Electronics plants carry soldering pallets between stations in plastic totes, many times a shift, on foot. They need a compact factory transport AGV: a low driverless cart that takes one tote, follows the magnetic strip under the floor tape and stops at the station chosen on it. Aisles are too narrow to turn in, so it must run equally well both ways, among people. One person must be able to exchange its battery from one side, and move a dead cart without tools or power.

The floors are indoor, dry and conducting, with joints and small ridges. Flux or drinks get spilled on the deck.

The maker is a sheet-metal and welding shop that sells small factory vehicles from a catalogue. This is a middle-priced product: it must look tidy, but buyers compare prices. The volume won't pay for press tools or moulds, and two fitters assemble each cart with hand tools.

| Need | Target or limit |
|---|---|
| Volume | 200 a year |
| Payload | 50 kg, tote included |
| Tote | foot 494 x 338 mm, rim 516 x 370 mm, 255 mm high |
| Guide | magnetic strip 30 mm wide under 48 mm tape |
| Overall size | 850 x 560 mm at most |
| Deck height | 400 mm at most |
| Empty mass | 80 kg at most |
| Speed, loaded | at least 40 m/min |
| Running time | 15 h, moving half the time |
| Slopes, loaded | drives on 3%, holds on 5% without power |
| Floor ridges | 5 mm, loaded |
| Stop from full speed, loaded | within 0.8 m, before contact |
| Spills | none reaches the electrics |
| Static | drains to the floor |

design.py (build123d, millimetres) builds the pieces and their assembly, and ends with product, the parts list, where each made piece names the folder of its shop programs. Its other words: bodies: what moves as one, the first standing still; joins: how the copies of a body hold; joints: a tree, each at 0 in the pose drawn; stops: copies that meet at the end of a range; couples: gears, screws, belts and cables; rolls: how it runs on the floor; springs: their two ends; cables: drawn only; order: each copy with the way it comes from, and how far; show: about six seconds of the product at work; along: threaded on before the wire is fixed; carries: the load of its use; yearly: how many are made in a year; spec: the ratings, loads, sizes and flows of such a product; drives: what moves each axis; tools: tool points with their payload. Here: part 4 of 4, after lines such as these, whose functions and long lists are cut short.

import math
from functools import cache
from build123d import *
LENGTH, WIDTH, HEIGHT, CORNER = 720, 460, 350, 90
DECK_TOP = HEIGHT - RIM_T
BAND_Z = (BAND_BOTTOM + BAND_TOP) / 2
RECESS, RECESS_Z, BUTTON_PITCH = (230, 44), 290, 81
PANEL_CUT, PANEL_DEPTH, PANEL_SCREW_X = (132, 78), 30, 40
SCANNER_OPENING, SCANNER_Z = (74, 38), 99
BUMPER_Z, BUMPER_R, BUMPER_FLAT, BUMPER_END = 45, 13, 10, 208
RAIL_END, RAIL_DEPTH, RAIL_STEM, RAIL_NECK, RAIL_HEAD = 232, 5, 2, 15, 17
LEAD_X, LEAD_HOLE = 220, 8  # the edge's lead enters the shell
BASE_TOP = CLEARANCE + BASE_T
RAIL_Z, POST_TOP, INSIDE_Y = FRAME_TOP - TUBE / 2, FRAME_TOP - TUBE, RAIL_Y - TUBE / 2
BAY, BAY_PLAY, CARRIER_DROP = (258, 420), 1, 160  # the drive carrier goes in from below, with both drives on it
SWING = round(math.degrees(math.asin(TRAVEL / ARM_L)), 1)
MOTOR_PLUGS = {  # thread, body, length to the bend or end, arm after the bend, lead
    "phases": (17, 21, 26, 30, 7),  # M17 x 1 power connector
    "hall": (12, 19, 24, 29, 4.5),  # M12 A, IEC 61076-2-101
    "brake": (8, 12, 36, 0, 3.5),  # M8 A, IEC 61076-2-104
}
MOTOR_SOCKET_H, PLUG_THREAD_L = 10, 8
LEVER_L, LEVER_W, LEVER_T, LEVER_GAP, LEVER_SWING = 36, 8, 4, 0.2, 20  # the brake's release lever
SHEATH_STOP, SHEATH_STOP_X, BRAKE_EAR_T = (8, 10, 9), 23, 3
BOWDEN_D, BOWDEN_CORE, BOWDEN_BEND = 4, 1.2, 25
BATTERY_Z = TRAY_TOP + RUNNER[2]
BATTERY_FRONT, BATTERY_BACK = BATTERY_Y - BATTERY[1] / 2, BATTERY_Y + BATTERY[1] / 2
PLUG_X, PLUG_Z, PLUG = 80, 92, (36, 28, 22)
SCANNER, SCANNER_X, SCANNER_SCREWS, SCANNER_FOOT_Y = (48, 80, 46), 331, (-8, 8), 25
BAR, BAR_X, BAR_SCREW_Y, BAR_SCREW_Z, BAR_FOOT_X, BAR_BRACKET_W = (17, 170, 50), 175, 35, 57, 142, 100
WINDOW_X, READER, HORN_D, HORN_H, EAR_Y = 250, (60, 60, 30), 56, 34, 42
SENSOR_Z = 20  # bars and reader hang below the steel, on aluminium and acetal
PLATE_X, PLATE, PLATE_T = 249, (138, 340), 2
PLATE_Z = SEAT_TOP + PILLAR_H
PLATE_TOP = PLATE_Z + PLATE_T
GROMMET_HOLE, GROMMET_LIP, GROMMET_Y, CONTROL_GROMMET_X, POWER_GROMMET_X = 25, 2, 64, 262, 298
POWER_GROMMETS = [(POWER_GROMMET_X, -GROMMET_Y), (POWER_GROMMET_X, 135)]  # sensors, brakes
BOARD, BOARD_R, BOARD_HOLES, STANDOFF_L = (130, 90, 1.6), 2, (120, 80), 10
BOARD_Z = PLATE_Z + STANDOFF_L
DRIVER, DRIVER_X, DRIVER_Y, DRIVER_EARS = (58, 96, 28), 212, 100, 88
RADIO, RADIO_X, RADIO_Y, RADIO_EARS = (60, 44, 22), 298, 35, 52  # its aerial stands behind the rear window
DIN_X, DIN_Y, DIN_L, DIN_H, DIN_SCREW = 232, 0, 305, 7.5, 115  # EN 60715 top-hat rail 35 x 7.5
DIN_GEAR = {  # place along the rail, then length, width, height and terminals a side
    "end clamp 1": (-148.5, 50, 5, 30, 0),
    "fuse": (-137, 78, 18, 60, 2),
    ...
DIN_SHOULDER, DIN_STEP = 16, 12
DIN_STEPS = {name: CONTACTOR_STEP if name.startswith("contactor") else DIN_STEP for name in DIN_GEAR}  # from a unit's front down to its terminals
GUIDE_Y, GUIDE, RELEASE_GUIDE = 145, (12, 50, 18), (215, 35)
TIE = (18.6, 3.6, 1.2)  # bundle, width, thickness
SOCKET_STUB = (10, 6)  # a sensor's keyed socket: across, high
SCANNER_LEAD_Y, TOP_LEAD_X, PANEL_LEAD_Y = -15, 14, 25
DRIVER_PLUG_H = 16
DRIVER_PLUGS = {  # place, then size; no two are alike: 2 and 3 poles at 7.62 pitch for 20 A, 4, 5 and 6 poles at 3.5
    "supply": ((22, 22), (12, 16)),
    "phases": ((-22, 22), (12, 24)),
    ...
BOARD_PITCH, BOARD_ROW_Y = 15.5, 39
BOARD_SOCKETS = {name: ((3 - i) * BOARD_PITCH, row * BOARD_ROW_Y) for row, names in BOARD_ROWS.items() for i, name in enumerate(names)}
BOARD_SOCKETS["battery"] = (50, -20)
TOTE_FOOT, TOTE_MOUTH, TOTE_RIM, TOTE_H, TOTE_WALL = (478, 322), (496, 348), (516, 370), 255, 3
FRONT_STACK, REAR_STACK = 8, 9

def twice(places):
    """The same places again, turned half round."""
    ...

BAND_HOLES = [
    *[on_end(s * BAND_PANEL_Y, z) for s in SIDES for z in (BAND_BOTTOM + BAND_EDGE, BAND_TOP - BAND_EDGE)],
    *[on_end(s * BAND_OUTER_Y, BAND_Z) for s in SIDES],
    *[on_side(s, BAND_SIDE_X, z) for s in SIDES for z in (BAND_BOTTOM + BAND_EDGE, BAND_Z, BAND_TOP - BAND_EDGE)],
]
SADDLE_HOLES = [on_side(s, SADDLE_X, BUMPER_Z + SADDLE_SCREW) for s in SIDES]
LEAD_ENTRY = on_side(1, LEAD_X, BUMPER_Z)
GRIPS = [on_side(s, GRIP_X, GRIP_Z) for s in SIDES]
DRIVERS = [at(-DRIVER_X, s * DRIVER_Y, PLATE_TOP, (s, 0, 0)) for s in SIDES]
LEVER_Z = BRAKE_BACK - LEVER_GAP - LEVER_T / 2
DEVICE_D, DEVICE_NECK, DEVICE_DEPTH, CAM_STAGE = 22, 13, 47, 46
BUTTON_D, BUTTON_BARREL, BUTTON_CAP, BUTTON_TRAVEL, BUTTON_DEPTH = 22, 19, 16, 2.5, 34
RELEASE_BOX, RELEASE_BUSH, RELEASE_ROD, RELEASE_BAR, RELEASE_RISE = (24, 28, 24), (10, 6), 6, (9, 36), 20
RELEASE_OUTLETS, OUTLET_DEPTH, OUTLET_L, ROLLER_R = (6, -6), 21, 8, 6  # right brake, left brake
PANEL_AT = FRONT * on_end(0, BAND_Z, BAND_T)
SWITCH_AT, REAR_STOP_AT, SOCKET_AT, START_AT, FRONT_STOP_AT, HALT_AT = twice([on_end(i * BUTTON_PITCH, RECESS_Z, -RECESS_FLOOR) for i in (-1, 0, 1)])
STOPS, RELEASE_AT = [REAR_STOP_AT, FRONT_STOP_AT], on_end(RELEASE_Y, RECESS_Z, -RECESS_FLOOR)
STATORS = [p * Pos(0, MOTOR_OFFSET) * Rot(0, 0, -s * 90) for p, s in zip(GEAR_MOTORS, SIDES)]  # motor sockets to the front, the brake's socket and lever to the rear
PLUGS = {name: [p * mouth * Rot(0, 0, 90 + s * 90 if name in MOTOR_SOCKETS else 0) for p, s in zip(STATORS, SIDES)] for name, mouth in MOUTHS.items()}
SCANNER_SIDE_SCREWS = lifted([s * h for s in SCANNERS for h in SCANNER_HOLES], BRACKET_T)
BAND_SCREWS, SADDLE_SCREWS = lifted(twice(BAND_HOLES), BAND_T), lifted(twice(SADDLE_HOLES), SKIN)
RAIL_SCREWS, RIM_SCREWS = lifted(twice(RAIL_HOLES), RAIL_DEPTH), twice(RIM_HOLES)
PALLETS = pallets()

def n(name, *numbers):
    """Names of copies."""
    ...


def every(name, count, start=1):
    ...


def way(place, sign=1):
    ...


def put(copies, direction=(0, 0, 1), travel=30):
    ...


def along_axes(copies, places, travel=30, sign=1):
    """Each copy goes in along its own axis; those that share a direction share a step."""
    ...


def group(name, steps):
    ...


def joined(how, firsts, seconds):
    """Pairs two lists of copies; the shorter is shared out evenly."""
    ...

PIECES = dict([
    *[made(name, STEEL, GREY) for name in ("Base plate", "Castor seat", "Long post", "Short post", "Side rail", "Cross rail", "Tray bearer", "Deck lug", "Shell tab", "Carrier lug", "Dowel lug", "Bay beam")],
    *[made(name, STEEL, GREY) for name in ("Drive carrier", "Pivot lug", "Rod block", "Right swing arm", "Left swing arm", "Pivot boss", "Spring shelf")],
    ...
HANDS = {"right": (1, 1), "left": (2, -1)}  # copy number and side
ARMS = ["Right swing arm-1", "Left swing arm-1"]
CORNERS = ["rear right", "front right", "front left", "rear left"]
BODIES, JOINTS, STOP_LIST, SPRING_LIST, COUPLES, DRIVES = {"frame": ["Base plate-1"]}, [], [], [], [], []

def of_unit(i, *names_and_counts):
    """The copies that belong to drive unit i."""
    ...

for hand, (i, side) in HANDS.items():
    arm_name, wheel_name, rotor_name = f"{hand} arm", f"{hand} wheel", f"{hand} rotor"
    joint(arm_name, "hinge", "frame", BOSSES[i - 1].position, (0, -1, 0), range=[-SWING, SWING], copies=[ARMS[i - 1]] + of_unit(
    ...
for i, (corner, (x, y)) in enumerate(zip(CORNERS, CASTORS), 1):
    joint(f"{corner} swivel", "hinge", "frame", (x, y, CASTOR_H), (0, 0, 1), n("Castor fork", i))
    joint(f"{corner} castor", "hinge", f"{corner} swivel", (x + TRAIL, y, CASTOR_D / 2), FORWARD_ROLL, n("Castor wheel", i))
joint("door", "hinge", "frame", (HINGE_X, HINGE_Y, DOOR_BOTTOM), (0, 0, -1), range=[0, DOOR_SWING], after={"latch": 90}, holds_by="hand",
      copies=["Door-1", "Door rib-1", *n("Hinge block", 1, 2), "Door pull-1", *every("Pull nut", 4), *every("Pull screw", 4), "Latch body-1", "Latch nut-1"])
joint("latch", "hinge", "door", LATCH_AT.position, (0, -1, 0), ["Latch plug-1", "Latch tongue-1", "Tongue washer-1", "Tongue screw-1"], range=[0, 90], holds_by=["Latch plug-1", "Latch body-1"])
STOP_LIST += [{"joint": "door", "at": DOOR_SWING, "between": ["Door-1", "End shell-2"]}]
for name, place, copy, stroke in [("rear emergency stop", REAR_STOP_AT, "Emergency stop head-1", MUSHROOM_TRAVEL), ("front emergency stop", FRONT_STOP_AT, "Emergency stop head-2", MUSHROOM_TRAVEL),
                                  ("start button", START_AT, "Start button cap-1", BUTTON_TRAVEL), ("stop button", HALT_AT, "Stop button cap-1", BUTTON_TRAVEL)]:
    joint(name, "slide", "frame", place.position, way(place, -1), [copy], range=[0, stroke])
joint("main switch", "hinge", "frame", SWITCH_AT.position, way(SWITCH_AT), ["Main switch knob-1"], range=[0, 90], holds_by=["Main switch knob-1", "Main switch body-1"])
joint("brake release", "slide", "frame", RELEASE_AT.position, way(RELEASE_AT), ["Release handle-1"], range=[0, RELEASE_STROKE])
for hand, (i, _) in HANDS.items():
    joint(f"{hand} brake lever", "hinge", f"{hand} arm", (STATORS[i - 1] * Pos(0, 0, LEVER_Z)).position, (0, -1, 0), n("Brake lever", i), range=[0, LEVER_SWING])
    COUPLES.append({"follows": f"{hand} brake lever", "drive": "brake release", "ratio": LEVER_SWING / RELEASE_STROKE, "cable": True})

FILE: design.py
# ---- Joins: MIG on frame and arms, TIG on shell and door, spot welds under the rim
BASE, ENDS, SIDE_RAILS = ["Base plate-1"], n("End shell", 1, 2), n("Side rail", 1, 2)
DIN_UNITS = ["Main fuse-1", "Terminal blocks-1", "Converter-1", "Logic fuse-1", "Safety relay-1", "Contactor-1", "Contactor-2", "Charge fuse-1", "Brake fuse-1", "Brake relay-1", "Brake terminals-1"]
PALLET_COUNT, LOW_TOP = len(PALLETS), FRONT_STACK + 1
JOINS = [
    *joined("weld", every("Castor seat", 4) + every("Long post", 4) + every("Shell tab", 8) + every("Carrier lug", 8) + n("Dowel lug", 1, 2) + n("Bay beam", 1, 2), BASE),
    *joined("weld", every("Pivot lug", 4) + every("Rod block", 4), ["Drive carrier-1"]),
    *joined("weld", every("Short post", 4), every("Castor seat", 4)),
    *joined("weld", n("Long post", 1, 3, 2, 4), SIDE_RAILS),
    *joined("weld", every("Short post", 4), SIDE_RAILS),
    *joined("weld", every("Cross rail", 4) * 2, SIDE_RAILS),
    *joined("weld", every("Long post", 4), n("Tray bearer", 1, 2)),
    *joined("weld", every("Deck lug", 8), ["Cross rail-1", "Side rail-1", "Cross rail-2", "Side rail-2"]),
    *joined("weld", n("Pivot boss", 1, 2), ARMS),
    *joined("weld", n("Spring shelf", 1, 2), ARMS),
    *joined("weld", ["Side panel-1", "Door sill-1", "Door head-1", *n("Shoulder lip", 1, 2)] * 2, ENDS),
    *joined("weld", n("Shoulder lip", 1, 2), ["Side panel-1", "Door head-1"]),
    *joined("weld", every("Lip tab", 4), n("Shoulder lip", 1, 2)),
    *joined("weld", n("Button recess wall", 1, 2), ENDS),
    *joined("weld", ["Rear button plate-1", "Front button plate-1"], n("Button recess wall", 1, 2)),
    *joined("weld", every("Grip wall", 4), ENDS),
    *joined("weld", every("Grip floor", 4), every("Grip wall", 4)),
    *joined("weld", ["Jamb spacer-1"], ["Door sill-1", "Door head-1", "End shell-1", "Door jamb-1", *n("Hinge lug", 1, 2)]),
    *joined("weld", n("Hinge lug", 1, 2), ["Door sill-1", "Door head-1"]),
    *joined("weld", ["Hinge post-1"], ["End shell-2", "Shoulder lip-2", *n("Hinge lug", 1, 2)]),
    *joined("weld", n("Hinge block", 1, 2) * 2, ["Door-1", "Door rib-1"]),
    *joined("weld", ["Door rib-1"], ["Door-1"]),
    *joined("weld", ["Deck plate-1", "Shoulder lip-1"], ["Deck rim-1", "Shoulder lip-2"]),
    *joined("press", n("Carrier dowel", 1, 2), ["Drive carrier-1"]),
    *joined("press", every("Pivot bush", 4), n("Pivot boss", 1, 2)),
    *joined("press", every("Stop pad", 4), every("Spring rod", 4)),
    *joined("press", every("Bearing inner ring", 4), n("Hub shaft", 1, 2)),
    # Nuts and standoffs in sheet are self-clinching: the sheet flows into their undercut
    *joined("press", every("Shell nut", 2 * len(BAND_HOLES + SADDLE_HOLES)), ENDS),
    *joined("press", every("Castor nut", 16), every("Castor seat", 4)),
    *joined("press", every("Tray nut", 8) + every("Retainer nut", 2), ["Battery tray-1"]),
    *joined("press", every("Unit nut", 4) + every("Board standoff", 4), ["Control plate-1"]),
    *joined("press", every("Mounting rail nut", 2) + n("Unit nut", 5, 6), ["Power plate-1"]),
    *joined("press", every("Pull nut", 4), ["Door-1"]),
    *joined("snap", n("Safety edge", 1, 2), n("Bumper rail", 1, 2)),
    *joined("snap", DIN_UNITS + n("End clamp", 1, 2), ["Mounting rail-1"]),
    *joined("glue", ["Door seal-1"], ["Door jamb-1"]),
    *joined("glue", n("Strap liner", 1, 2), n("Battery strap", 1, 2)),
    *joined("glue", ["Touch panel gasket-1", "Touch panel face-1", "Touch panel screen-1", *every("Touch panel lamp", 3)], ["Touch panel case-1"]),  # bonded by the panel's maker
    # Medium thread locker on every screw that carries a wheel's load or turns
    *joined("glue", every("Wheel screw", 8), n("Wheel flange", 1, 2)),
    *joined("glue", n("Hub screw", 1, 2), n("Hub shaft", 1, 2)),
    *joined("glue", every("Housing screw", 8), n("Bearing housing", 1, 2)),
    *joined("glue", every("Motor screw", 8), n("Gearhead case", 1, 2)),
    *joined("glue", every("Carrier screw", 8), every("Carrier lug", 8)),
    *joined("glue", ["Tongue screw-1"], ["Latch plug-1"]),
    *joined("glue", every("Cable guide", 4), n("Cross rail", 3, 4)),
    *joined("glue", ["Cable guide-5"], ["Power plate-1"]),
    *joined("rests", ["Tote-1"], ["Deck plate-1"]),
    *joined("rests", n("Pallet plate", 1, LOW_TOP + 1), ["Tote-1"]),
    *[[f"Pallet plate-{i}", f"Pallet frame-{i - 1}", "rests"] for i in range(2, PALLET_COUNT + 1) if i != LOW_TOP + 1],
    [f"Pallet plate-{PALLET_COUNT}", f"Pallet frame-{LOW_TOP}", "rests"],
]

# ---- Order of assembly
X, Y, DOWNWARD = (1, 0, 0), (0, 1, 0), (0, 0, -1)
INWARD, OUTWARD = Y, (0, -1, 0)  # seen from the door


def drive_unit(hand):
    i, side = HANDS[hand]
    out, inward = (0, side, 0), (0, -side, 0)
    one = lambda *names: [f"{name}-{i}" for name in names]
    bearing = lambda k: [f"Bearing outer ring-{2 * i - k}", f"Bearing inner ring-{2 * i - k}"]
    return [
        group(f"{hand} drive", [
            put(ARMS[i - 1]), put(one("Pivot boss"), out, 40), put(one("Spring shelf"), travel=70),
            put(f"Pivot bush-{2 * i - 1}", out), put(f"Pivot bush-{2 * i}", inward),
            put(one("Bearing housing"), out), put(of_unit(i, ("Housing screw", 4)), inward),
            put(bearing(1), out, 40), put(one("Hub shaft"), inward, 80), put(f"Bearing spacer-{2 * i - 1}", out, 40), put(bearing(0), out, 40),
            put(one("Bearing circlip"), out), put(f"Bearing spacer-{2 * i}", out), put(one("Hub key"), (-side, 0, 0), 5),
            put(one("Wheel flange"), out), put(one("Hub washer"), out), put(one("Hub screw"), out),
            put(one("Gearhead case", "Gearhead output", "Motor stator", "Motor rotor", "Brake body", "Brake disc", "Brake lever"), inward, 50), put(of_unit(i, ("Motor screw", 4)), out),
            put(one("Wheel core", "Wheel tread"), out, 60), put(of_unit(i, ("Wheel screw", 4)), out),
        ]),
        put(f"@{hand} drive", travel=160),
        put(one("Pivot pin"), out, 100), put(f"Pin circlip-{2 * i - 1}", out, 10), put(f"Pin circlip-{2 * i}", inward, 10),
    ]


def panel_device(place, front, *back):
    return [put(front, way(place), 45), *[{"put": [copy], "path": [[75 * v for v in way(place, -1)], [0, 0, 100]]} for copy in back]]


ORDER = [
    # Frame
    {"put": BASE},
    put(every("Carrier lug", 8) + n("Dowel lug", 1, 2) + n("Bay beam", 1, 2) + every("Shell tab", 8)),
    *[step for i in range(1, 5) for step in (group(f"seat {i}", [put(f"Castor seat-{i}"), put(every("Castor nut", 4, 4 * i - 3))]), put(f"@seat {i}"))],
    put(every("Long post", 4) + every("Short post", 4)),
    put(n("Tray bearer", 1, 2), travel=200), put(SIDE_RAILS), put(every("Cross rail", 4)), put(every("Deck lug", 8)),
    # Castors and sensors
    *[put([f"Castor {part}-{i}" for part in ("plate", "fork", "wheel")], DOWNWARD, 110) for i in range(1, 5)], put(every("Castor screw", 16), DOWNWARD, 90),
    put("Floor strap-1", DOWNWARD), put("Floor strap screw-1", DOWNWARD),
    *[step for i, end in ((1, 1), (2, -1)) for step in (
        group(f"bar {i}", [put(f"Bar bracket-{i}"), put(f"Magnetic bar-{i}", (end, 0, 0)), put(n("Bar screw", 2 * i - 1, 2 * i), (-end, 0, 0))]),
        {"put": [f"@bar {i}"], "path": [[0, 0, 70], [-end * 160, 0, 0], [0, 0, 300]]})],
    group("reader", [put("Reader plate-1"), put("Tag reader-1"), put(every("Reader screw", 2)), put(every("Reader nut", 2), DOWNWARD)]),
    put("@reader", travel=HEIGHT), put("Horn-1", travel=HEIGHT), put("Scanner bracket-1", X, 50), put("Scanner bracket-2", (-1, 0, 0), 50), put(every("Foot screw", 12)),
    put("Obstacle scanner-1", X, 60), put("Obstacle scanner-2", (-1, 0, 0), 60), *along_axes(every("Scanner screw", 8), SCANNER_SIDE_SCREWS),
    # Battery tray and electrical plates
    group("tray", [
        put("Battery tray-1"), put(every("Tray nut", 8) + every("Retainer nut", 2), DOWNWARD), put(n("Battery runner", 1, 2)), put(every("Runner screw", 4)),
        put(n("Battery strap", 1, 2)), put(n("Strap liner", 1, 2), DOWNWARD, 10), put(every("Strap screw", 4))]),
    {"put": ["@tray"], "path": [[0, 0, 8], [560, 0, 0]]}, put(every("Tray screw", 4)),
    put(every("Pillar", 8)),
    group("power", [
        put("Power plate-1"), put(every("Mounting rail nut", 2) + n("Unit nut", 5, 6), DOWNWARD), put(n("Plate grommet", 1, 2)), put("Mounting rail-1"),
        put(every("Mounting rail screw", 2)), put([*DIN_UNITS, "Radio-1"]), put(n("End clamp", 1, 2)), put(n("Unit screw", 5, 6)), put("Cable guide-5", DOWNWARD)]),
    group("control", [
        put("Control plate-1"), put(every("Unit nut", 4) + every("Board standoff", 4), DOWNWARD), put(n("Plate grommet", 3, 4)),
        put(n("Motor driver", 1, 2)), put(every("Unit screw", 4)), put("Controller board-1"), put(every("Board screw", 4))]),
    {"put": ["@power"], "path": [[0, 0, 8], [200, 0, 0]]}, {"put": ["@control"], "path": [[0, 0, 8], [-200, 0, 0]]}, put(every("Plate screw", 8)),
    put(every("Cable guide", 4), DOWNWARD, 4), {"put": every("Cable tie", 2), "in_place": "tied"},
    # In service the pack slides out through the open door, with 3 mm to spare
    put(["Battery-1", "Battery plug-1"], OUTWARD, 400), put("Battery retainer-1", OUTWARD, 90), put(every("Thumb screw", 2), travel=15),
    # Shell, with its door, bands and panel
    group("door leaf", [
        put("Door-1"), put(n("Hinge block", 1, 2), INWARD), put("Door rib-1", INWARD), put(every("Pull nut", 4), INWARD), put("Door pull-1", OUTWARD), put(every("Pull screw", 4), OUTWARD),
        put(["Latch body-1", "Latch plug-1"], OUTWARD), put("Latch nut-1", INWARD)]),
    group("shell", [
        put("End shell-1"), put(["Side panel-1", "Door sill-1", "Door head-1"], (-1, 0, 0)), put("End shell-2", (-1, 0, 0)),
        *along_axes(n("Button recess wall", 1, 2), STOPS, sign=-1), *along_axes(["Rear button plate-1", "Front button plate-1"], STOPS, sign=-1),
        *along_axes(every("Grip wall", 4), twice(GRIPS), sign=-1), *along_axes(every("Grip floor", 4), twice(GRIPS), sign=-1),
        put(["Jamb spacer-1", "Hinge post-1"], INWARD), put("Door jamb-1", INWARD), put(n("Hinge lug", 1, 2), INWARD), put("Shoulder lip-1"), put("Shoulder lip-2"), put(every("Lip tab", 4)),
        *along_axes(every("Shell nut", 28), twice(BAND_HOLES + SADDLE_HOLES), sign=-1), *along_axes(n("Lead grommet", 1, 2), twice([LEAD_ENTRY])),
        put("Door seal-1", OUTWARD), put("@door leaf", OUTWARD, 40), *[{"put": [f"Hinge pin-{i}"], "path": [[0, 0, side * 25], [0, 60, 0], [0, 0, HEIGHT]]} for i, side in ((1, 1), (2, -1))], put(n("Hinge clip", 1, 2), INWARD, 15),
        put("Latch tongue-1", INWARD), put("Tongue washer-1", INWARD), put("Tongue screw-1", INWARD),
        put("Rear band-1", X, 140), put("Front band-1", (-1, 0, 0), 140), *along_axes(every("Band screw", len(BAND_SCREWS)), BAND_SCREWS),
        put([f"Touch panel {part}-1" for part in ("case", "gasket", "face", "screen")] + every("Touch panel lamp", 3), (-1, 0, 0), 50), put("Panel clamp-1", X), put(every("Panel screw", 2), X),
    ]),
    put("@shell", travel=340),
    put("Bumper rail-1", X, 140), put("Bumper rail-2", (-1, 0, 0), 140), *along_axes(every("Bumper rail screw", 8), RAIL_SCREWS), put(every("Shell shim", 8), DOWNWARD),
    put("Safety edge-1", X, 170), put("Safety edge-2", (-1, 0, 0), 170),
    *along_axes(every("Bumper saddle", 4), SADDLE_SCREWS), *along_axes(every("Saddle screw", 4), SADDLE_SCREWS),
    *[step for i, place in enumerate(STOPS, 1) for step in panel_device(place, [f"Emergency stop body-{i}", f"Emergency stop head-{i}"], f"Emergency stop nut-{i}", f"Emergency stop contacts-{i}")],
    *panel_device(START_AT, ["Start button body-1", "Start button cap-1"], "Button nut-1"),
    *panel_device(HALT_AT, ["Stop button body-1", "Stop button cap-1"], "Button nut-2"),
    *panel_device(SWITCH_AT, ["Main switch body-1", "Main switch knob-1"], "Main switch nut-1", "Main switch contacts-1"),
    *panel_device(SOCKET_AT, "Charge socket-1", "Socket nut-1"),
    {"put": ["Release body-1"], "path": [[-75, 0, 0], [0, 0, 100]]}, put("Release nut-1", X), put("Release handle-1", X, 45),
    # Both drives on their carrier, from below, with the cart on trestles. The six plugs and both release cables go on while it stands CARRIER_DROP low;
    # their loops are long enough for that, so a wheel is changed with nothing undone, and a motor with three plugs and a nipple
    group("carrier", [
        put("Drive carrier-1"), put(every("Pivot lug", 4) + every("Rod block", 4)), put(every("Carrier dowel", 2)),
        put(every("Spring rod", 4)), put(every("Rod nut", 4), travel=120), put(every("Stop pad", 4), travel=120),
        *drive_unit("right"), *drive_unit("left"),
        put(every("Spring", 4), travel=90), put(every("Spring cap", 4), travel=70), put(every("Preload nut", 4)),
        put(every("Phase plug", 2) + every("Hall plug", 2), (-1, 0, 0), 12), put(every("Brake plug", 2), X, 12)]),
    put("@carrier", DOWNWARD, CARRIER_DROP), put(every("Carrier screw", 8), DOWNWARD),
    # Deck and load
    put("Rim skirt-1", Y, WIDTH / 2), put("Rim skirt-2", OUTWARD, WIDTH / 2), *along_axes(every("Rim screw", len(RIM_SCREWS)), RIM_SCREWS),
    group("deck", [put("Deck plate-1"), put("Deck rim-1")]), put("@deck"), put(every("Deck seal", 8)), put(every("Deck screw", 8)),
    put("Tote-1"), *[put([f"Pallet plate-{i}", f"Pallet frame-{i}"], travel=TOTE_H + 10) for i in range(1, PALLET_COUNT + 1)],
]

# ---- Cables
BEND = 4  # bend radius, in diameters
TRUNK_Z, BOARD_TOP = POST_TOP - GUIDE[2] / 2, BOARD_Z + BOARD[2]
LOOP_LOW, LOOP_HIGH, UPPER_Z = 80, 154, TRUNK_Z + 4.8  # service loops over the carrier; a second layer in the guides
RED, BLUE, SHEATH, SIGNAL, YELLOW = "red plastic", "blue plastic", "black rubber", "grey plastic", "yellow plastic"


def cable(d, finish, *corners, ends_on="frame", radius=None):
    """Straight runs on the frame from corner to corner; the last point may be on another body."""
    radius = radius or BEND * d
    points = [Vector(c) for c in corners]
    ways = [(b - a).normalized() for a, b in zip(points, points[1:])]
    run = [(points[0], ways[0])]
    for corner, before, after in zip(points[1:], ways, ways[1:]):
        if before == after:  # a place where it is tied
            run.append((corner, after))
            continue
        half = math.radians(before.get_angle(after)) / 2
        setback, inset = radius * math.tan(half), radius * (1 / math.cos(half) - 1)
        run += [(corner - before * setback, before), (corner + (after - before).normalized() * inset, (before + after).normalized()), (corner + after * setback, after)]
    through = [*[("frame", p, w) for p, w in run], (ends_on, points[-1], ways[-1])]
    return {"d": d, "finish": finish, "through": [[body, [round(v, 2) for v in p], [round(v, 3) for v in w]] for body, p, w in through]}


def over(point, z):
    return (point[0], point[1], z)


def rise(point, z):
    return [point, over(point, z)]


def drop(z, point):
    return [over(point, z), point]


def arch(a, z, b):
    return [*rise(a, z), *drop(z, b)]


def terminal(unit, side, pole=0):
    """On a rail unit; side -1 is toward the battery."""
    y, length, width, height, poles = DIN_GEAR[unit]
    return (DIN_X + side * (length - DIN_SHOULDER) / 2, y + (pole - (poles - 1) / 2) * width / poles, PLATE_TOP + DIN_H + height - DIN_STEPS[unit])


def socket(name):
    x, y = BOARD_SOCKETS[name]
    return (x - PLATE_X, y, BOARD_TOP)


def driver_plug(hand, name):
    return tuple((DRIVERS[HANDS[hand][0] - 1] * Pos(*DRIVER_PLUGS[name][0], DRIVER[2] + DRIVER_PLUG_H)).position)


def into(place, u, v, depth, run):
    """The straight run into the back of a panel device."""
    return [tuple((place * Pos(u, v, -depth - back)).position) for back in (run, 0)]


def trunk(y, x_from, x_to, z=TRUNK_Z):
    return [(x_from, y, z), (x_to, y, z)]


def control_grommet(side, dx, dy):
    return (dx - CONTROL_GROMMET_X, side * (GROMMET_Y + dy))


def plug_outlet(hand, name):
    _, _, length, arm, _ = MOTOR_PLUGS[name]
    return tuple((PLUGS[name][HANDS[hand][0] - 1] * Pos(arm, 0, length - PLUG_THREAD_L)).position)


def motor_lead(hand, name, top, through, low):
    """From the driver through its tie and grommet, then in a loop that pays out when the carrier is lowered."""
    hole, end = control_grommet(HANDS[hand][1], *through), plug_outlet(hand, name)
    loop = [(-205, end[1], LOOP_LOW), (end[0] - 60, end[1], LOOP_LOW), (end[0] - 60, end[1], LOOP_HIGH), *drop(LOOP_HIGH, end)]
    return cable(MOTOR_PLUGS[name][4], SHEATH, *arch(driver_plug(hand, name), top, over(hole, PLATE_TOP + GROMMET_LIP + TIE[1] / 2)), over(hole, low), *loop, ends_on=f"{hand} arm")


def brake_lead(hand):
    i, side = HANDS[hand]
    end, hole, low = plug_outlet(hand, "brake"), (POWER_GROMMET_X + 3 * side, POWER_GROMMETS[1][1] - 3 * side), 117 + 3 * side
    lane = side * 72
    loop = [(150, lane, low), (150, lane, LOOP_LOW), (112, lane, LOOP_LOW), (112, lane, LOOP_HIGH), (80, lane, LOOP_HIGH), (80, lane, end[2]), (80, *end[1:]), end]
    return cable(MOTOR_PLUGS["brake"][4], SHEATH, *arch(terminal("brake terminals", 1, i), 200, over(hole, low)), (235, hole[1], low), (195, lane, low), *loop, ends_on=f"{hand} arm")


def release_cable(hand):
    """The sheath from the handle's outlet to the stop on the brake, and in it the core from the handle's rod over its roller to the lever."""
    i, _ = HANDS[hand]
    inside = lambda down, depth: tuple((RELEASE_AT * Pos(RELEASE_OUTLETS[i - 1], -down, -depth)).position)
    outlet, roller = inside(RELEASE_BOX[1] / 2 + OUTLET_L, OUTLET_DEPTH), OUTLET_DEPTH - ROLLER_R
    nipple = tuple((STATORS[i - 1] * Pos(0, -LEVER_L, LEVER_Z)).position)
    stop, run = over(nipple, nipple[2] + SHEATH_STOP_X + SHEATH_STOP[0] / 2), PLATE_Z - 12
    loop = [(140, outlet[1], run), (140, outlet[1], 55), (90, stop[1], 55), (90, stop[1], LOOP_HIGH), *drop(LOOP_HIGH, stop)]
    sheath = cable(BOWDEN_D, SHEATH, *rise(outlet, run), (RELEASE_GUIDE[0], outlet[1], run), *loop, ends_on=f"{hand} arm", radius=BOWDEN_BEND)
    inward = way(RELEASE_AT, -1)
    start = [["brake release", inside(0, roller - 0.5), inward], ["frame", inside(0, roller), inward], ["frame", inside(ROLLER_R, OUTLET_DEPTH), DOWNWARD]]
    return [sheath, {"d": BOWDEN_CORE, "finish": "stainless steel", "through": [*start, *sheath["through"], [f"{hand} brake lever", nipple, DOWNWARD]]}]


def rear_sensor_lead(name, lane, *start):
    hole, y = (POWER_GROMMET_X + 5.5 * (lane - 1), -GROMMET_Y), -131 - 6.5 * lane
    return cable(4, SIGNAL, *start, over(hole, start[-1][2]), over(hole, 170), (hole[0], y - 22, 225), *trunk(y, 170, -130 - 8 * lane), *drop(270, socket(name)))


def front_sensor_lead(name, hole, low, *end):
    return cable(4, SIGNAL, *arch(socket(name), 180, over(hole, low)), *end)


def drive_supply(hand, pole, *corners):
    return cable(8, SHEATH, *rise(terminal("contactor 2", -1, pole), TRUNK_Z), *corners, *drop(250, driver_plug(hand, "supply")))


def edge_lead(end):
    x, y = end * LEAD_X, end * (WIDTH / 2 - 18)
    return [(x, y, 262), (x, y, BUMPER_Z), (x, end * (WIDTH / 2 + RAIL_DEPTH), BUMPER_Z)]


def battery_lead(dz):
    return [(x, BATTERY_FRONT - PLUG[1] / 2, BATTERY_Z + PLUG_Z + dz) for x in (PLUG_X + PLUG[0] / 2, 135)]


STUB = SOCKET_STUB[1]
SCANNER_BACK, BAR_FACE = SCANNER_X - SCANNER[0] / 2 - STUB, BAR_X + BAR[0] / 2 + STUB

# Supply rails
#   battery rail  pack, 25.6 V, 30 A fuse, main switch, terminal blocks; 4 mm2.
#   charge rail   from the switch's live terminal through a 10 A fuse to the socket; 1.5 mm2. It charges with the cart switched off.
#   drive rail    battery rail through two poles of both contactors in series; 25.6 V, 11 A rated, 22 A peak; 2 x 2.5 mm2 to each driver.
#   brake rail    battery rail through a 2 A fuse, the third poles of both contactors and the brake relay, all in series; 25.6 V, 0.55 A.
#                 Nothing bridges them, and a coasting motor can't hold a brake open. A dead cart is towed by the release handle, which needs no pack.
#   logic rail    3.15 A fuse, isolated converter, 24 V, 1.25 A (1.1 A taken, 1.2 A with the horn): the safety relay with its three coils,
#                 and the controller board, which feeds sensors, panel, radio, horn and the drivers' control side.
#   5 V rail      converter on the controller board, 0.5 A: processor and bus.
# Drivers and inputs
#   each motor                               its driver, 8 A rated and 15 A peak, by 3 x 1.5 mm2 and an M17 plug
#   each motor's Hall sensors (the encoder)  its driver, 5 x 0.25 mm2 shielded and an M12 plug
#   each brake (24 V, 0.25 A)                the brake relay's terminals, 2 x 0.25 mm2 and an M8 plug
#   drivers, the pack's gauge, magnetic bars, tag reader, touch panel, radio   the board's RS-485 bus, 4 x 0.25 mm2 shielded
#   obstacle scanners (the far zone slows the cart), start and stop            the board's 24 V inputs;  horn: the board's switched output
# Safety relay
#   inputs   both emergency stops and both near zones (two channels each), both edges, the charge socket's break contact, the start button's
#            second contact, the NC contacts of contactors and brake relay in series, each driver's ready output and two Hall pulse trains,
#            and the board's five sourcing outputs, 20 V into 5 k: ENABLE (its watchdog), FORWARD, REVERSE, DOCK, BRAKE
#   outputs  one for each contactor, the brake relay, the drivers' quick stop; two field selects for the scanners, SAFE to the board
#   cut-off  An emergency stop, an edge, the charge plug or a fallen ENABLE opens contactors and brake relay at once. After that, and after switching on,
#            only pressing and letting go of the start button closes the contactors; the board has no reset line.
#   brakes   The brake relay closes while the board asks BRAKE and both drivers are ready, so the drivers hold the wheels before the brakes open.
#            At every halt, and when a driver trips or times out, it opens and the brakes hold.
#   fields   Only the scanner that looks the way asked for counts, both if both ways or neither are asked, so the cart backs away from what stopped it.
#            Its near zone is 900 mm; 400 mm while both wheels run under 0.4 m/s; 120 mm under 0.1 m/s with DOCK. It ends 28 mm less ahead of the bumper.
#   ramp     A near zone drops the quick stop: the drivers brake at 0.8 m/s2, 37 N a tread with the full load, then the brakes close.
#            The cart goes on 2 s after the zone clears. Wheels that lag the ramp by 0.1 s, or turn a way that isn't asked for, cause a cut-off.
# Stops with the full load from 0.785, 0.4 and 0.1 m/s; scanner 80 ms, relay 40 ms, driver 80 ms, contactor and brake 100 ms
#   by the ramp, after 0.2 s                                       540, 180 and 26 mm
#   by the brakes if the ramp fails, after 0.4 s, 2 degrees down   700, 260 and 46 mm
#   The brakes give 128 N at the treads, 150 N with the gears' drag: twice what a 5% ramp asks, and 0.19 g at most, under the tote's grip.
# A cable of several cores is drawn to one terminal of its unit
CABLES = [
    # Battery rail
    cable(4.2, RED, *battery_lead(0), *drop(271, terminal("fuse", -1))),
    cable(4.2, BLUE, *battery_lead(-7), *drop(250, terminal("terminals", -1, 0))),
    cable(4.2, RED, *rise(terminal("fuse", 1), 245), *into(SWITCH_AT, -14, -5, DEVICE_DEPTH, 32)),
    cable(4.2, RED, *rise(terminal("terminals", 1, 3), 235), *into(SWITCH_AT, 14, -5, DEVICE_DEPTH, 28)),
    # Charge rail; its return is the brake rail's too
    cable(4.2, RED, *into(SWITCH_AT, -14, 5, DEVICE_DEPTH, 18)[::-1], (284, 50, RECESS_Z + 16), *drop(RECESS_Z + 16, terminal("charge fuse", 1))),
    cable(3, RED, *into(SOCKET_AT, -4.5, 0, 20, 100)[::-1], *drop(RECESS_Z, terminal("charge fuse", -1))),
    cable(3, BLUE, *into(SOCKET_AT, 4.5, 0, 20, 40)[::-1], *drop(RECESS_Z, terminal("brake terminals", 1, 3))),
    cable(3, BLUE, *rise(terminal("terminals", 1, 0), 272), (238, -96, 272), (238, 146, 272), *drop(272, terminal("brake terminals", -1, 3))),
    # Drive rail
    cable(4.2, BLUE, *arch(terminal("terminals", -1, 1), 280, terminal("contactor 1", -1, 1))),
    cable(4.2, RED, *arch(terminal("terminals", -1, 3), 272, terminal("contactor 1", -1, 0))),
    cable(4.2, RED, *arch(terminal("contactor 1", 1, 0), 260, terminal("contactor 2", 1, 1))),
    cable(4.2, BLUE, *arch(terminal("contactor 1", 1, 1), 254, terminal("contactor 2", 1, 0))),
    drive_supply("right", 1, *trunk(154, 190, -165)),
    drive_supply("left", 0, *trunk(145, 165, -130), (-160, 145, 250), (-160, -100, 250)),
    *[motor_lead(hand, "phases", 225, (-3, 4.5), LOOP_LOW) for hand in HANDS],
    *[motor_lead(hand, "hall", 212, (5, 3), 105) for hand in HANDS],
    # Brake rail
    cable(3, RED, *rise(terminal("terminals", 1, 2), 266), (232, -85, 266), (232, 90, 266), *drop(266, terminal("brake fuse", -1))),
    cable(2.4, RED, *rise(terminal("brake fuse", 1), 235), (273, 97, 235), *drop(235, terminal("contactor 2", 1, 3))),
    cable(2.4, RED, *arch(terminal("contactor 2", -1, 3), 252, terminal("contactor 1", 1, 3))),
    cable(2.4, RED, *rise(terminal("contactor 1", -1, 3), 258), (226, 50, 258), (226, 117, 258), *drop(258, terminal("brake relay", -1, 0))),
    cable(2.4, RED, *arch(terminal("brake relay", -1, 1), 226, terminal("brake terminals", -1, 1))),
    *[brake_lead(hand) for hand in HANDS],
    *[part for hand in HANDS for part in release_cable(hand)],
    # Logic rail
    cable(2.4, BLUE, *arch(terminal("terminals", 1, 1), 208, terminal("converter", 1, 0))),
    cable(2.4, RED, *rise(terminal("terminals", -1, 2), 220), (DIN_X, -86, 220), *drop(220, terminal("logic fuse", -1))),
    cable(2.4, RED, *arch(terminal("logic fuse", 1), 215, terminal("converter", 1, 1))),
    cable(3.5, SHEATH, *arch(terminal("converter", -1, 1), 264, terminal("relay", -1, 0))),
    cable(5, SHEATH, *rise(terminal("converter", -1, 0), TRUNK_Z), (130, -18, TRUNK_Z), *trunk(125, 130, -130), *drop(270, socket("supply"))),
    # Stop circuit
    cable(4.5, SIGNAL, *rise(terminal("relay", -1, 3), TRUNK_Z), (138, 19, TRUNK_Z), *trunk(131, 138, -138), *drop(270, socket("safety"))),
    cable(4.5, YELLOW, *rise(terminal("relay", -1, 4), TRUNK_Z), (146, 23, TRUNK_Z), *trunk(136.5, 146, -146), *into(FRONT_STOP_AT, -14, 5, DEVICE_DEPTH, 25)),
    cable(3.5, YELLOW, *rise(terminal("relay", -1, 6), UPPER_Z), (165, 35, UPPER_Z), *trunk(134, 165, -185, UPPER_Z), *into(START_AT, -4, 0, BUTTON_DEPTH, 32)),
    cable(4, YELLOW, *rise(terminal("relay", -1, 5), UPPER_Z), (155, 25, UPPER_Z), *trunk(128, 155, -178, UPPER_Z), *drop(250, driver_plug("right", "stop"))),
    cable(4, YELLOW, *rise(terminal("relay", -1, 2), UPPER_Z), *trunk(-128, 150, -160, UPPER_Z), *drop(UPPER_Z, driver_plug("left", "stop"))),
    cable(4.5, YELLOW, *rise(terminal("relay", 1, 4), 259), *into(REAR_STOP_AT, -14, -5, DEVICE_DEPTH, 22)),
    cable(3.5, YELLOW, *rise(terminal("relay", 1, 0), TRUNK_Z), *trunk(-162, 250, -195), *edge_lead(-1)),
    cable(3.5, YELLOW, *rise(terminal("relay", 1, 3), 282), *edge_lead(1)),
    cable(4, YELLOW, *rise(terminal("relay", -1, 1), TRUNK_Z), (225, -56, TRUNK_Z), *trunk(-152, 225, -215), *drop(270, over(control_grommet(-1, -4.5, -4.5), SCANNER_Z)), *[(x, SCANNER_LEAD_Y, SCANNER_Z) for x in (-275, -SCANNER_BACK)]),
    cable(4, YELLOW, *arch(terminal("relay", 1, 2), 264, (POWER_GROMMET_X, 6 - GROMMET_Y, 118)), (262, -20, 118), *[(x, -SCANNER_LEAD_Y, SCANNER_Z) for x in (262, SCANNER_BACK)]),
    cable(3.5, YELLOW, *rise(terminal("relay", 1, 5), 268), *into(SOCKET_AT, 0, 5.5, 20, 30)),
    cable(3.5, SHEATH, *arch(terminal("relay", -1, 7), 288, terminal("contactor 1", -1, 2))),
    cable(3.5, SHEATH, *arch(terminal("relay", 1, 7), 266, terminal("contactor 2", 1, 2))),
    cable(3.5, SHEATH, *arch(terminal("relay", 1, 6), 271, terminal("brake relay", 1, 0))),
    # Signals
    *[cable(4, SIGNAL, *arch(socket(f"{hand} driver"), 203, driver_plug(hand, "bus"))) for hand in HANDS],
    cable(3.5, SIGNAL, *battery_lead(7), (150, -125, 285), *trunk(-125, 150, -122), *drop(270, socket("battery"))),
    front_sensor_lead("tag reader", control_grommet(-1, 3.5, -5), 105, *drop(80, (-WINDOW_X, -TOP_LEAD_X, SENSOR_Z + READER[2] + STUB))),
    front_sensor_lead("front bar", control_grommet(1, 3.5, -5), BAR_SCREW_Z, (-BAR_FACE, GROMMET_Y, BAR_SCREW_Z)),
    front_sensor_lead("front scanner", control_grommet(1, -4.5, -4.5), SCANNER_Z, *[(x, -SCANNER_LEAD_Y, SCANNER_Z) for x in (-275, -SCANNER_BACK)]),
    rear_sensor_lead("rear bar", 0, (BAR_FACE, -GROMMET_Y, BAR_SCREW_Z)),
    rear_sensor_lead("horn", 1, *rise((WINDOW_X + TOP_LEAD_X, 0, BASE_TOP + HORN_H + STUB), 88)),
    rear_sensor_lead("rear scanner", 2, *[(x, SCANNER_LEAD_Y, SCANNER_Z) for x in (SCANNER_BACK, 267)]),
    cable(4, SIGNAL, *rise((RADIO_X, RADIO_Y + TOP_LEAD_X, PLATE_TOP + RADIO[2] + STUB), 245), (RADIO_X, 135, 245), *trunk(163, 215, -215), *drop(255, socket("radio"))),
    cable(4, SIGNAL, *rise(socket("touch panel"), BAND_Z + PANEL_LEAD_Y), into(PANEL_AT, BOARD_ROW_Y, PANEL_LEAD_Y, PANEL_DEPTH + STUB, 0)[1]),
    cable(3.5, SIGNAL, *rise(socket("start"), 255), *into(START_AT, 4, 0, BUTTON_DEPTH, 32)),
    cable(3.5, SIGNAL, *rise(socket("stop"), 255), *into(HALT_AT, 0, 0, BUTTON_DEPTH, 32)),
]

PAYLOAD_KG = 50
product = {
    "name": "Compact factory transport AGV",
    "yearly": 200,
    "pieces": PIECES,
    "bodies": BODIES,
    "joins": JOINS,
    "joints": JOINTS,
    "stops": STOP_LIST,
    "couples": COUPLES,
    "springs": SPRING_LIST,
    "drives": DRIVES,
    "tools": [{"on": "Deck plate-1", "at": [0, 0, DECK_TOP], "payload_kg": PAYLOAD_KG}],
    "rolls": {"along": [-1, 0, 0], "wheels": [*[[f"{hand} wheel", f"Wheel tread-{i}"] for hand, (i, _) in HANDS.items()], *[[f"{corner} castor", f"Castor wheel-{i}"] for i, corner in enumerate(CORNERS, 1)]]},
    "cables": CABLES,
    "order": ORDER,
    "show": [
        {"move": {"start button": BUTTON_TRAVEL}, "seconds": 0.3},
        {"move": {"start button": 0}, "seconds": 0.2},
        {"move": {"roll": 300, "right arm": SWING / 2, "left arm": SWING / 2}, "seconds": 1, "steady": True},
        {"move": {"roll": 600, "right arm": 0, "left arm": 0}, "seconds": 1, "steady": True},
        {"move": {f"{corner} swivel": 180 for corner in CORNERS}, "seconds": 0.6},
        {"move": {"roll": 0}, "seconds": 2},
        {"move": {"latch": 90}, "seconds": 0.4},
        {"move": {"door": 100}, "seconds": 1},
    ],
    "carries": [{"on": ["Deck plate-1"], "newtons": round(PAYLOAD_KG * 9.81)}],
    "spec": {"grams": 65000, "volts": 24, "run_hours": 15},
}
